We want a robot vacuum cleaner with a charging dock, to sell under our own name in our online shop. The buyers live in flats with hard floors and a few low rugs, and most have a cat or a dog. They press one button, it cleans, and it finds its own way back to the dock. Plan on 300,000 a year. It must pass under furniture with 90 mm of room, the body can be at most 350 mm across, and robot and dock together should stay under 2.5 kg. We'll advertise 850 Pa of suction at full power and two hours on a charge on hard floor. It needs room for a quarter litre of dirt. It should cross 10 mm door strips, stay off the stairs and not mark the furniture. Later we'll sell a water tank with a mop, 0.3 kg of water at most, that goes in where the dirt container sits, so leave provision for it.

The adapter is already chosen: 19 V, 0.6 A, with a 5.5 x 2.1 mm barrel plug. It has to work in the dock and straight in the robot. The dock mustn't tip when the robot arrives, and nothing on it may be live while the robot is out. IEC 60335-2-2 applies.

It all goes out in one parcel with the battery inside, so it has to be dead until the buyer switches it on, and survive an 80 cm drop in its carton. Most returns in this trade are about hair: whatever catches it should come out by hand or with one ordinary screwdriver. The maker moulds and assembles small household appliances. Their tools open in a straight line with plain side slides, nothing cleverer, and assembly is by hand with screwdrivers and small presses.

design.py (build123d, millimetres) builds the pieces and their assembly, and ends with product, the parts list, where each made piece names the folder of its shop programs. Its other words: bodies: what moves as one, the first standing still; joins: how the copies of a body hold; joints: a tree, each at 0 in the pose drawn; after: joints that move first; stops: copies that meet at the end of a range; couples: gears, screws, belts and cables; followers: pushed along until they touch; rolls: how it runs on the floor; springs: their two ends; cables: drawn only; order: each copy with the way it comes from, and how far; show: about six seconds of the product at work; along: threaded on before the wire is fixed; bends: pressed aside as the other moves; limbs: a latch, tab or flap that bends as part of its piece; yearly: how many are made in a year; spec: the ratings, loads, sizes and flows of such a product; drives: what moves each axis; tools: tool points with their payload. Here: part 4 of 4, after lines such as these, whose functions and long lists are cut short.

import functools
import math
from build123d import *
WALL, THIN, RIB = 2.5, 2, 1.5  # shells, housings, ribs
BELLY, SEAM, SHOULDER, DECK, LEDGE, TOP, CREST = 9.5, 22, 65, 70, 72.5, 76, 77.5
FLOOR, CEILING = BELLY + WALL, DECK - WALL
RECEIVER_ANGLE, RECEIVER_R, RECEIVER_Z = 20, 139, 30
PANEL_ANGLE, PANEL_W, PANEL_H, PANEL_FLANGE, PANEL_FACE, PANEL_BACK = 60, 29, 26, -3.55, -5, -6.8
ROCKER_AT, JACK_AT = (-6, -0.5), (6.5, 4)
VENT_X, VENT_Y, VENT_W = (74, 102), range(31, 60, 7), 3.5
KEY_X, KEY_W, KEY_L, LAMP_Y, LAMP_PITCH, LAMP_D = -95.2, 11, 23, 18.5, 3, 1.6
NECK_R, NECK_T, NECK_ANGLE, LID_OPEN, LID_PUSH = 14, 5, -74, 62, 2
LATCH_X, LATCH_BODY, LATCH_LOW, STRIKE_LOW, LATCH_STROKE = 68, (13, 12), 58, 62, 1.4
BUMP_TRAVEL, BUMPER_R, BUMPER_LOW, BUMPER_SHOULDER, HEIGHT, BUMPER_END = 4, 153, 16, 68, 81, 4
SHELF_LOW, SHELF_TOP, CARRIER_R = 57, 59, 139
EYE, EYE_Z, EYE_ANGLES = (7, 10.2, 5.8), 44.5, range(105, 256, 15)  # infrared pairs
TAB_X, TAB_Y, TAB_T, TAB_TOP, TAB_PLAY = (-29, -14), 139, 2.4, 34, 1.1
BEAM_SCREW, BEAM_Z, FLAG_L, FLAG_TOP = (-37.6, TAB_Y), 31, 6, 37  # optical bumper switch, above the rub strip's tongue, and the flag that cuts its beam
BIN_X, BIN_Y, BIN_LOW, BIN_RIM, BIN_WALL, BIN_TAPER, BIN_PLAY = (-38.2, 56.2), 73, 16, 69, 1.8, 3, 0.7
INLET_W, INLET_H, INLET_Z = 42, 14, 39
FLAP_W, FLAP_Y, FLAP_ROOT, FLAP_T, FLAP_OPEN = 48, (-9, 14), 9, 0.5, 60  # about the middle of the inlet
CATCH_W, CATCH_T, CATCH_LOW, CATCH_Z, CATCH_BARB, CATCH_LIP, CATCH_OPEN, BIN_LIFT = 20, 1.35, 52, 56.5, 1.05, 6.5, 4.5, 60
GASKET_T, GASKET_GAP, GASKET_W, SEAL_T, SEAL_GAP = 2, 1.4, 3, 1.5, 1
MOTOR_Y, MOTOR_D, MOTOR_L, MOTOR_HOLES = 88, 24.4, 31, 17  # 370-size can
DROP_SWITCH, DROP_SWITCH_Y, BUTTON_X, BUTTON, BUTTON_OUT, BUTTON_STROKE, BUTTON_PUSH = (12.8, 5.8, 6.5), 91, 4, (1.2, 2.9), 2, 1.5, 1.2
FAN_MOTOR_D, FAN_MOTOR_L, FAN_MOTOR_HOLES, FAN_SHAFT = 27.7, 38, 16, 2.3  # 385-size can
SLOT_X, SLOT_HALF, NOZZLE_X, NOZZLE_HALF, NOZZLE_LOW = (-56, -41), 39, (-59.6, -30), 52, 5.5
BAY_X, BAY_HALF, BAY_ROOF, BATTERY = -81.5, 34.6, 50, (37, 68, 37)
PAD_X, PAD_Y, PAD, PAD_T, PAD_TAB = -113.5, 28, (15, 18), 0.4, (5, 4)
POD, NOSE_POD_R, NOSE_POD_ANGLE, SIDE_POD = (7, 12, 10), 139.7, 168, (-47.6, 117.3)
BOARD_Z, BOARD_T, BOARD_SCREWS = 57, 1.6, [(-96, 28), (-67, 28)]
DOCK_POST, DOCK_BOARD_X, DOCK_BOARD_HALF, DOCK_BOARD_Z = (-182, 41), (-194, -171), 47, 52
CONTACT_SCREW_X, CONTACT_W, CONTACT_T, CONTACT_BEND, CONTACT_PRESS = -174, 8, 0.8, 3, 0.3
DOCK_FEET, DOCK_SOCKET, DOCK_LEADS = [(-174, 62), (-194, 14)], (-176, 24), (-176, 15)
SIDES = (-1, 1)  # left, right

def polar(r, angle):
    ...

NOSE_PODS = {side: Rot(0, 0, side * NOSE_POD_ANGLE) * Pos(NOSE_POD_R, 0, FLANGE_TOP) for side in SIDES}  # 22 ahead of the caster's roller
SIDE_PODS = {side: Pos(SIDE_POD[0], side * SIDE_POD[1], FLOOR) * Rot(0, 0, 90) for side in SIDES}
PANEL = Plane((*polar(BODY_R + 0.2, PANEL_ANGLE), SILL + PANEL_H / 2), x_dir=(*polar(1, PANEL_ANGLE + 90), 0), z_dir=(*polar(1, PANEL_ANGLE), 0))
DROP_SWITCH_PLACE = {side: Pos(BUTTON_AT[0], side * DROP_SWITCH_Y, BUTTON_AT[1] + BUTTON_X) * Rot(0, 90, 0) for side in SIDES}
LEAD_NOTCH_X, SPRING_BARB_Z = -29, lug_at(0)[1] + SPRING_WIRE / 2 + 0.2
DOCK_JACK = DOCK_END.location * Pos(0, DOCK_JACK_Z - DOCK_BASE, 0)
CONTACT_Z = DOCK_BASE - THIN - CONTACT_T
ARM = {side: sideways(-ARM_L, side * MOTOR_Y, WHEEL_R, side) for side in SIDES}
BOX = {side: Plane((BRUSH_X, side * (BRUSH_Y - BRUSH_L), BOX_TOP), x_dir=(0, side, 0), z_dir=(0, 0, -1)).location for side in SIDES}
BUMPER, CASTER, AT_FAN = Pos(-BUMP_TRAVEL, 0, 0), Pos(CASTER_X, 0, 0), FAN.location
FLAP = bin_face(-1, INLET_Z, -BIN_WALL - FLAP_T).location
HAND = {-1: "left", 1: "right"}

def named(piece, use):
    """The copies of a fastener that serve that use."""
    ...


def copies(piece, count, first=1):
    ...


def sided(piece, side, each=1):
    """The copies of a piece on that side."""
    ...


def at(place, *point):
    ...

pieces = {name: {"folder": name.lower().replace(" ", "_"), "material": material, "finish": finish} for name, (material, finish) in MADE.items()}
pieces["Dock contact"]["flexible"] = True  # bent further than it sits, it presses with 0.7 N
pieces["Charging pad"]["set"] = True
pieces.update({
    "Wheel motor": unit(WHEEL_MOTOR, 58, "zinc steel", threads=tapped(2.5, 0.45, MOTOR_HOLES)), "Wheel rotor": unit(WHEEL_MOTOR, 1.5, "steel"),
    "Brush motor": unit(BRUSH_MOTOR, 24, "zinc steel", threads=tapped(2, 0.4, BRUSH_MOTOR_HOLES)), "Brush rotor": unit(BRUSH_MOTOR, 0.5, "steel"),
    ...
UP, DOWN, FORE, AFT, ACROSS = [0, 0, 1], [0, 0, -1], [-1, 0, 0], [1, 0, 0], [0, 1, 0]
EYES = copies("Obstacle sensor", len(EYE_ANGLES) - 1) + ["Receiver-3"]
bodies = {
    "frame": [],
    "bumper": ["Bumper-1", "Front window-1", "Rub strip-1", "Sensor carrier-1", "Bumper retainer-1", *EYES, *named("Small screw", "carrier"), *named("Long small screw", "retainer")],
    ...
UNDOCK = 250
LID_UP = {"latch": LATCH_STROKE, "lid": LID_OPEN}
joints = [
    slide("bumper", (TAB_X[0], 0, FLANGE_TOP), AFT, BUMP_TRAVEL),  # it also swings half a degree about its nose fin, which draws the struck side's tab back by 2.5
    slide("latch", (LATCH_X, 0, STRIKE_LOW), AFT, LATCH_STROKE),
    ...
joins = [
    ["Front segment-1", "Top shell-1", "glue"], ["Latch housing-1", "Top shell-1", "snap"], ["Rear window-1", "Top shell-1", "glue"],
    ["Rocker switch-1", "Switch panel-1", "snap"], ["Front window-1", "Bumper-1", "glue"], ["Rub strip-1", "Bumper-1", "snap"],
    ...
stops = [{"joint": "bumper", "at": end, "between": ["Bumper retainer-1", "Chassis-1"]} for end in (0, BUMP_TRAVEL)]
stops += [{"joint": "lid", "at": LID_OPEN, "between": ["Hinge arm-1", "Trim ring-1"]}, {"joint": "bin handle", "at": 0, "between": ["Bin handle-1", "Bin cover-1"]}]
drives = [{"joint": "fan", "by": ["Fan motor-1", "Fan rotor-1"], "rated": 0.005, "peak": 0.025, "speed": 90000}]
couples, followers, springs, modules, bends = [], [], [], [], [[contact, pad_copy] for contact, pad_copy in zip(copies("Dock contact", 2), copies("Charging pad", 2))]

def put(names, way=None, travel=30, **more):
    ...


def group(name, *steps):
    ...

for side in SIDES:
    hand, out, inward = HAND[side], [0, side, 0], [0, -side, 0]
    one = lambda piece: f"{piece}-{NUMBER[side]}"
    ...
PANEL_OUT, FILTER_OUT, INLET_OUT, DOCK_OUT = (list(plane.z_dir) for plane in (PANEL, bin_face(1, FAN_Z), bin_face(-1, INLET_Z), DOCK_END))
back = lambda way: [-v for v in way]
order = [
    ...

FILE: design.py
    group("top", put("Top shell-1"), put("Rear window-1", FORE, 20), put("@panel", back(ACROSS), 12), put(["Latch housing-1", "Latch jaw-1"], UP), put("Key board-1", UP), put(copies("Touch pad", 2) + named("Small screw", "key board"), UP),
          *[step for arm, pin in zip(copies("Hinge arm", 2), named("Long pin", "lid")) for step in (group(arm, put(arm), put(pin, ACROSS)), put(f"@{arm}", UP))],
          group("ring", put("Trim ring-1"), put(copies("Light guide", 2) + copies("Hinge brake", 2), DOWN)), put("@ring", UP), put(named("Small screw", "ring"), DOWN, 60), put("Front segment-1", UP),
          group("dust bin", put("Bin-1"), put("Inlet flap-1", path=[[4, 0, 0], [0, 0, 50]]), put("Filter carrier-1", path=[[-4 * v for v in FILTER_OUT], [0, 0, 50]]), put("Filter-1", FILTER_OUT),
                group("prefilter", put("Mesh frame-1"), put("Mesh-1", UP)), put("@prefilter", UP),
                group("cover", put("Bin cover-1"), put("Cover seal-1", DOWN), put("Bin handle-1", UP), *[put(pin, [0, side, 0]) for pin, side in zip(named("Knurled pin", "handle"), SIDES)]),
                put("@cover", path=[[-0.9, 0, 0], [0, 0, 30]]), *[put(pin, [0, side, 0]) for pin, side in zip(named("Knurled pin", "cover"), SIDES)]),
          put("@dust bin", UP, 70), put("Lid-1", UP, aside={"Latch jaw-1": [LATCH_STROKE, 0, 0]}), put(named("Small screw", "lid"), DOWN, 60)),
    put("@top", UP, 80), put(named("Screw", "shell"), DOWN, 60),
    group("bumper", put("Bumper-1"), put(["Front window-1", "Rub strip-1"], FORE, 170), group("sensors", put("Sensor carrier-1"), put(EYES, DOWN)), put("@sensors", DOWN, 60), put(named("Small screw", "carrier"), DOWN, 60)),
    put("@bumper", FORE, 170), put("Bumper retainer-1", DOWN, 60), put(named("Long small screw", "retainer"), DOWN, 60),
    put("Battery-1", DOWN, 50), put("Battery hatch-1", DOWN), put(named("Small screw", "hatch"), DOWN),
    *[step for side in SIDES for step in (group(f"{HAND[side]} side brush", put(sided("Tuft", side, 3)), put(sided("Brush hub", side), UP)), put(f"@{HAND[side]} side brush", DOWN), put(named("Small screw", f"{HAND[side]} brush"), DOWN))],
    group("dock", put("Dock base-1"), put(copies("Dock contact", 2) + copies("Dock foot", 4), DOWN), put(named("Small screw", "contacts"), DOWN), put("Dock sole-1", DOWN), put("Dock board-1", UP),
          group("tower", put("Dock tower-1"), put("Dock window-1", DOWN, 70), put("Dock lamp-1", DOWN, 80), put("Charging socket-2", DOCK_OUT), put("Socket nut-2", back(DOCK_OUT), 12)),
          put("@tower", UP, 80), put(named("Screw", "dock"), DOWN, 60), put("Adapter plug-1", DOCK_OUT)),
    put("@dock", FORE, 80),
]

# Sockets on the main board, all entered from the side: x and y of the mouth, the way it faces, pitch, ways
SIDE_SOCKETS = {"wheel": (-54, 60, 0, 2, 5), "brush": (-80, 75.5, 90, 2, 2), "side": (-98.7, 75.5, 90, 1.5, 6), "drop": (-119, 42, 180, 1.5, 4)}
SOCKETS = {
    "battery": (BAY_X, -11, 90, 2.5, 5), "bumper": (-126, 14, 180, 2, 10), "key": (-126, -10, 180, 2, 5), "pads": (-126.5, -27, 180, 2, 2),
    "fan": (-71, -73, -90, 2.5, 2), "rear": (-57, -75.5, -90, 1.5, 4), "switch": (-69.3, 73, 90, 2.5, 4), "jack": (-57.5, 75.5, 90, 2, 3),
    **{f"{HAND[side]} {name}": (x, side * y, side * facing, *more) for side in SIDES for name, (x, y, facing, *more) in SIDE_SOCKETS.items()},
}
UNDER_BOARD = ("battery", "bumper", "key")  # reached with the shell on: through the battery bay, and through the open front before the bumper is hung


def cable(d, colour, *points):
    """A lead through these points; a point is on the frame unless it starts with another body's name."""
    stations = [(p[0], Vector(p[1:])) if isinstance(p[0], str) else ("frame", Vector(p)) for p in points]
    steps = [(b[1] - a[1]).normalized() for a, b in zip(stations, stations[1:])]
    ways = [(a + b).normalized() for a, b in zip(steps[:1] + steps, steps + steps[-1:])]
    return {"d": d, "finish": f"{colour} plastic", "through": [[body, list(point), list(way)] for (body, point), way in zip(stations, ways)]}


def pair(d, colours, starts, points, ends, apart=UP):
    """Two cores, each from its own terminal to its own, which run side by side through the points between."""
    def beside(point, way):
        return (*point[:-3], *(Vector(point[-3:]) + Vector(apart) * way * (d / 2 + 0.1)))

    return [cable(d, colour, start, *[beside(p, way) for p in points], end) for colour, start, end, way in zip(colours, starts, ends, SIDES)]


def plug(name, pins=(1, 2)):
    """Where the cores of these pins end, at their crimps just inside the socket's mouth."""
    x, y, facing, pitch, ways = SOCKETS[name]
    z, turn = (BOARD_Z - 1.2 * pitch, facing - 90) if name in UNDER_BOARD else (BOARD_Z + BOARD_T + 1.2 * pitch, facing + 90)
    return [at(Pos(x, y, z) * Pos(*polar(-pitch, facing)) * Rot(0, 0, turn), (pin - (ways + 1) / 2) * pitch, 0, 0) for pin in pins]


def terminals(place, point, step, *body):
    """Two terminals, a step to either side of that point of a piece."""
    return [(*body, *at(place, *(Vector(point) + Vector(step) * way))) for way in SIDES]


# Rails
#   19 V, 0.6 A: adapter -> dock socket -> resettable fuse -> switch on the dock board, shut only while it finds the robot -> contacts -> pads, or adapter -> side socket;
#     to the regulators, and through the charger (0.5 A, 16.8 V; it runs without the controller) to the pack
#   14.4 V, 1.4 A working and 4 A at the fan's start: pack (own protection and thermistor) -> 3 A fuse -> rocker switch -> all drivers; two 3 A pins a pole; the rocker cuts every drive
#   5 V and 3.3 V, 0.15 A: regulators on the main board, fed by pack or adapter, for controller, encoders, sensors and key board
# Loads and inputs; the 12 V motors are pulsed down from the pack
#   wheel motors, 0.2 A, limited to 0.44 A: a DRV8870 bridge each; five-way lead with the Hall encoder
#   brush motors, 0.08 A: a low-side MOSFET each, with shunt and flywheel diode; two-way leads, the right one crossed so that the brushes turn against each other
#   fan motor, 0.85 A: the same behind a 1.1 A resettable fuse, on a 3 A plug
#   wheel, bumper and side drop switches: one side socket each; front drop sensors, bumper row with the front receiver, rear receivers and key board: a socket each
#   water tank: a Hall switch on the main board finds its magnet, and the fan stays off
POWER, SIGNAL, HERE = ("red", "black"), ("yellow", "grey"), Location()
receiver = lambda side, x: terminals(Rot(0, 0, side * RECEIVER_ANGLE), (RECEIVER_R + x, -side * 3, RECEIVER_Z + EYE[2]), (1.5, 0, 0))
under_eye = lambda angle, y: terminals(BUMPER * Rot(0, 0, angle), (CARRIER_R + RIB + EYE[0] / 2, y, EYE_Z), (2, 0, 0), "bumper")
pad_tab = lambda side: (PAD_X, side * (PAD_Y - PAD[1] / 2 + PAD_TAB[1] / 2), FLOOR + PAD_T)
in_bay = lambda *points: [(BAY_X + x, y, z) for x, y, z in points]
cables = [
    # The leads of pack, key board and bumper have a loop, so that they are plugged in with their part held clear
    *pair(1.6, POWER, terminals(HERE, (BAY_X + 15.8, -31, 45.8), (-0.8, 0, 0.8)),
          in_bay((17, -25, 47.8), (17, -8, 47.6), (14.6, 3, 48.5), (12.5, 10, 50.3), (10, 17, 52), (3, 21, 53), (-7, 20, 54), (-12.5, 13, 54), (-9, 4.5, 54), (-2, -1.5, 54)), plug("battery", (2, 4))),
    *pair(0.9, SIGNAL, terminals(HERE, (KEY_X, -2.25, DECK), (0, 0.75, 0)),
          [(KEY_X, -2.25, 66), (-97, -2.25, 62.8), (-102, -2.25, 61.6), (-126, -2.25, 61), (-131, -2.5, 59.5), (-133.5, -3, 54), (-132, -4, 46), (-126, -8, 42.5), (-113, -12, 42),
           (-107, -20, 42), (-109, -30, 43), (-118, -33, 44.5), (-126, -22, 47), (-132.5, -17, 50), (-134, -13, 53), (-130.5, -10.3, 54.6)], plug("key", (3, 4)), ACROSS),
    *pair(0.9, SIGNAL, plug("bumper", (5, 6)), [(-130.5, 14.5, 54.6), (-133.5, 18, 52), (-128, 28, 48), (-120, 44, 44), (-110, 45, 42), (-106, 33, 41), (-110, 19, 41), (-121, 13, 41),
                                                (-131, 7, 39), (-138, 2, 38.5), (-144.5, 0.5, 39.5)], under_eye(180, 0)),
    *pair(1.3, POWER, plug("fan"), [(-70.6, -77.5, 61.6), (-65, -82.5, 61.5), (-52, -83, 61), (-36, -81, 57), (40, -81, 56), (70, -77, 54), (112, -48, 48), (135, -26, 46), (142, -12, 46)],
          terminals(AT_FAN, (0, 0, -FAN_MOTOR_L - 3), (3 - FAN_MOTOR_D / 2, 0, 0))),
    *pair(1.4, ("red", "red"), plug("switch", (2, 3)), [(-69, 77.5, 61.6), (-63.5, 82.5, 61.5), (-52, 83, 61), (-36, 81, 57), (36, 81, 56), (56, 86, 50), (65, 100, 41)],
          terminals(PANEL.location, (*ROCKER_AT, PANEL_FACE - 15), (0, 2.5, 0))),
    *pair(1.2, POWER, plug("jack"), [(-56, 79, 60), (-52.5, 81.5, 56.5), (-45, 81.5, 54), (-36, 81, 53), (36, 81, 52), (54, 86, 46), (59, 100, 44), (58.5, 111, 42)],
          terminals(PANEL.location, (*JACK_AT, PANEL_FACE - 13), (0, 2, 0))),
    cable(1.2, "red", plug("pads")[0], (-130.5, -26, 60.3), (-133, -26, 55), (-127, -26, 38), (-115, -21, 26), pad_tab(-1)),
    cable(1.2, "black", plug("pads")[1], (-130.5, -28, 60.3), (-133, -28, 55), (-131, -24, 40), (-129, -8, 30), (-125, 11, 29), (-116, 20, 24), pad_tab(1)),
    *pair(0.9, SIGNAL, plug("rear", (2, 3)), [(-56.6, -78.5, 59.8), (-53.5, -80.5, 56.5), (-46, -81, 53.5), (-36, -81, 52), (40, -81, 51), (72, -75, 48), (108, -55, 42), (124, -47, 39)], receiver(-1, -2)),
    *pair(0.9, SIGNAL, receiver(-1, 1.5), [(133, -38, 46), (138, -20, 57), (139, 0, 58), (138, 20, 57), (133, 38, 46)], receiver(1, 1.5), AFT),
    *[core for a, b in zip(EYE_ANGLES, EYE_ANGLES[1:]) for core in pair(
        0.9, SIGNAL, under_eye(a, 2), [("bumper", *at(BUMPER, *polar(CARRIER_R + 4, (a + b) / 2), EYE_Z - 6))], under_eye(b, -2), (*polar(1, (a + b) / 2), 0))],
    *pair(1.2, POWER, terminals(DOCK_JACK, (0, 0, -13), (-2, 0, 0), "dock"), [("dock", -175.5, 57, 21), ("dock", -174, 46, 30), ("dock", -174.5, 30, 37)],
          terminals(HERE, (*DOCK_SOCKET, DOCK_BOARD_Z), (1, 0, 0), "dock"), AFT),
    cable(3, "black", ("dock", *at(DOCK_JACK, 0, 0, 28)), ("dock", -153, 120, 11), ("dock", -172, 148, 2), ("dock", -190, 173, 1.5), ("dock", -200, 196, 1.5)),
]
for side in SIDES:
    hand, s = HAND[side], side
    rim = [(-98.3, s * 80, 60.3), (-95, s * 88, 57), (-85, s * 102, 49), (-76, s * 114, 40)]
    cables += [
        *pair(1.2, ("blue", "white"), plug(f"{hand} wheel"), [(-49, s * 57, 60.8), (-45, s * 56, 56.5), (-45.5, s * 53, 50), (-49, s * 48, 44), (f"{hand} arm", -57, s * 46, 36)],
              terminals(ARM[s], (-6, 0, -MOTOR_L - 6), (0, 4, 0), f"{hand} arm"), ACROSS),
        # Red goes to the motor's + terminal (its own +x) on the left, and to its - terminal on the right
        *pair(1, POWER, plug(f"{hand} brush"), [(-80, s * 79.5, 60.3), (-80, s * 82, 56.3), (-80, s * 79, 52.2), (-81, s * 72, 51.2), (-83, s * 63, 50.5)],
              terminals(BOX[s], (0, 0, -15.3), (s * (MOTOR_D / 2 - 3), 0, 0)), (-s, 0, 0)),
        *pair(0.9, SIGNAL, plug(f"{hand} side", (1, 4)), [*rim, (-62, s * 119, 35), (-51, s * 118, 30)], terminals(SIDE_PODS[s], (0, 0, POD[2]), (0, -3, 0)), AFT),
        *pair(0.9, ("white", "green"), plug(f"{hand} side", (3, 5)), [*rim, (-56, s * 125, 39), (-40, s * 132.5, 41)], terminals(HERE, (TAB_X[0] - 4, s * TAB_Y, BEAM_Z + 6), (0, 4, 0))),
        *pair(0.9, ("white", "white"), plug(f"{hand} side", (2, 6)),
              [(-98, s * 79.5, 61), (-92, s * 83, 63.5), (-80, s * 83, 65), (-52, s * 81, 65), (-37, s * 80.5, 63.5), (LEAD_NOTCH_X - 1, s * 83, 61), (LEAD_NOTCH_X + 1, s * 87.5, 59.5), (LEAD_NOTCH_X - 1, s * 90.6, 58.5)],
              terminals(DROP_SWITCH_PLACE[s], (0, 0, BUTTON_OUT + DROP_SWITCH[2] + 3), (-2.25, 0, 0))),
        *pair(0.9, SIGNAL, plug(f"{hand} drop", (2, 3)), [(-124, s * 42, 60.2), (-128, s * 40.5, 56), (-129, s * 37, 45), (-134, s * 31, 36)], terminals(NOSE_PODS[s], (0, 0, POD[2]), (0, -3, 0)), ACROSS),
        cable(1.2, POWER[s > 0], ("dock", DOCK_LEADS[0] + s, DOCK_LEADS[1], DOCK_BOARD_Z), ("dock", DOCK_LEADS[0] + s - 1, DOCK_LEADS[1] - 1, 41), ("dock", -182, s * 22, 24),
              ("dock", CONTACT_SCREW_X - 7, s * PAD_Y, 12), ("dock", CONTACT_SCREW_X - 7, s * PAD_Y, CONTACT_Z + CONTACT_T)),
    ]

product = {
    "name": "Robot vacuum cleaner with charging dock",
    "yearly": 300000,
    "pieces": pieces, "bodies": bodies, "joins": joins, "joints": joints, "stops": stops, "couples": couples, "followers": followers, "drives": drives, "springs": springs, "bends": bends, "cables": cables, "order": order,
    "limbs": [{"name": "catch", "of": "Bin cover-1", "box": [[BIN_X[0] - CATCH_LIP - 1, -CATCH_W, CATCH_LOW - 1], [BIN_X[0], CATCH_W, BIN_RIM + SEAL_GAP - 0.1]], "at": [BIN_X[0] - 1, 0, BIN_RIM + SEAL_GAP], "axis": ACROSS, "range": [0, CATCH_OPEN], "after": {**LID_UP, "bin": BIN_LIFT}},
              {"name": "flap", "of": "Inlet flap-1", "box": [[-FLAP_W, FLAP_Y[0] - 1, -1], [FLAP_W, FLAP_ROOT, FLAP_T + 1]], "at": at(FLAP, 0, FLAP_ROOT, FLAP_T / 2), "axis": back(ACROSS), "range": [0, FLAP_OPEN]}],
    "rolls": {"along": FORE, "wheels": [["left wheel", "Tyre-1"], ["right wheel", "Tyre-2"], ["roller", "Caster roller-1"]]},
    "tools": [{"on": "Bin-1", "at": [0, 0, INLET_Z], "payload_kg": 0.3}],  # the load of the water tank that takes the bin's place
    "show": [
        {"move": {"roll": -UNDOCK, "dock": UNDOCK}, "seconds": 1.4, "steady": True},
        {"move": {"roll": -120, "dock": 120, "left brush": -720, "right brush": 720, "fan": 3600}, "seconds": 2, "steady": True},
        {"move": {"bumper": BUMP_TRAVEL}, "seconds": 0.3}, {"move": {"bumper": 0, "latch": LATCH_STROKE}, "seconds": 0.3},
        {"move": {"lid": LID_OPEN}, "seconds": 0.8}, {"move": {"bin handle": 90}, "seconds": 0.5}, {"move": {"bin": 40}, "seconds": 0.8},
    ],
    "spec": {"grams": 2200, "volts": 14.4, "watts": 18, "run_hours": 2,  # 2050 g of robot, and an estimate of 150 g for the dock
             "flows": [{"of": "air", "bar": 0.0085, "in": [sum(SLOT_X) / 2, 0, BELLY], "out": [sum(VENT_X) / 2, VENT_Y[0], BELLY + 1], "open": {"flap": FLAP_OPEN}}]},
}
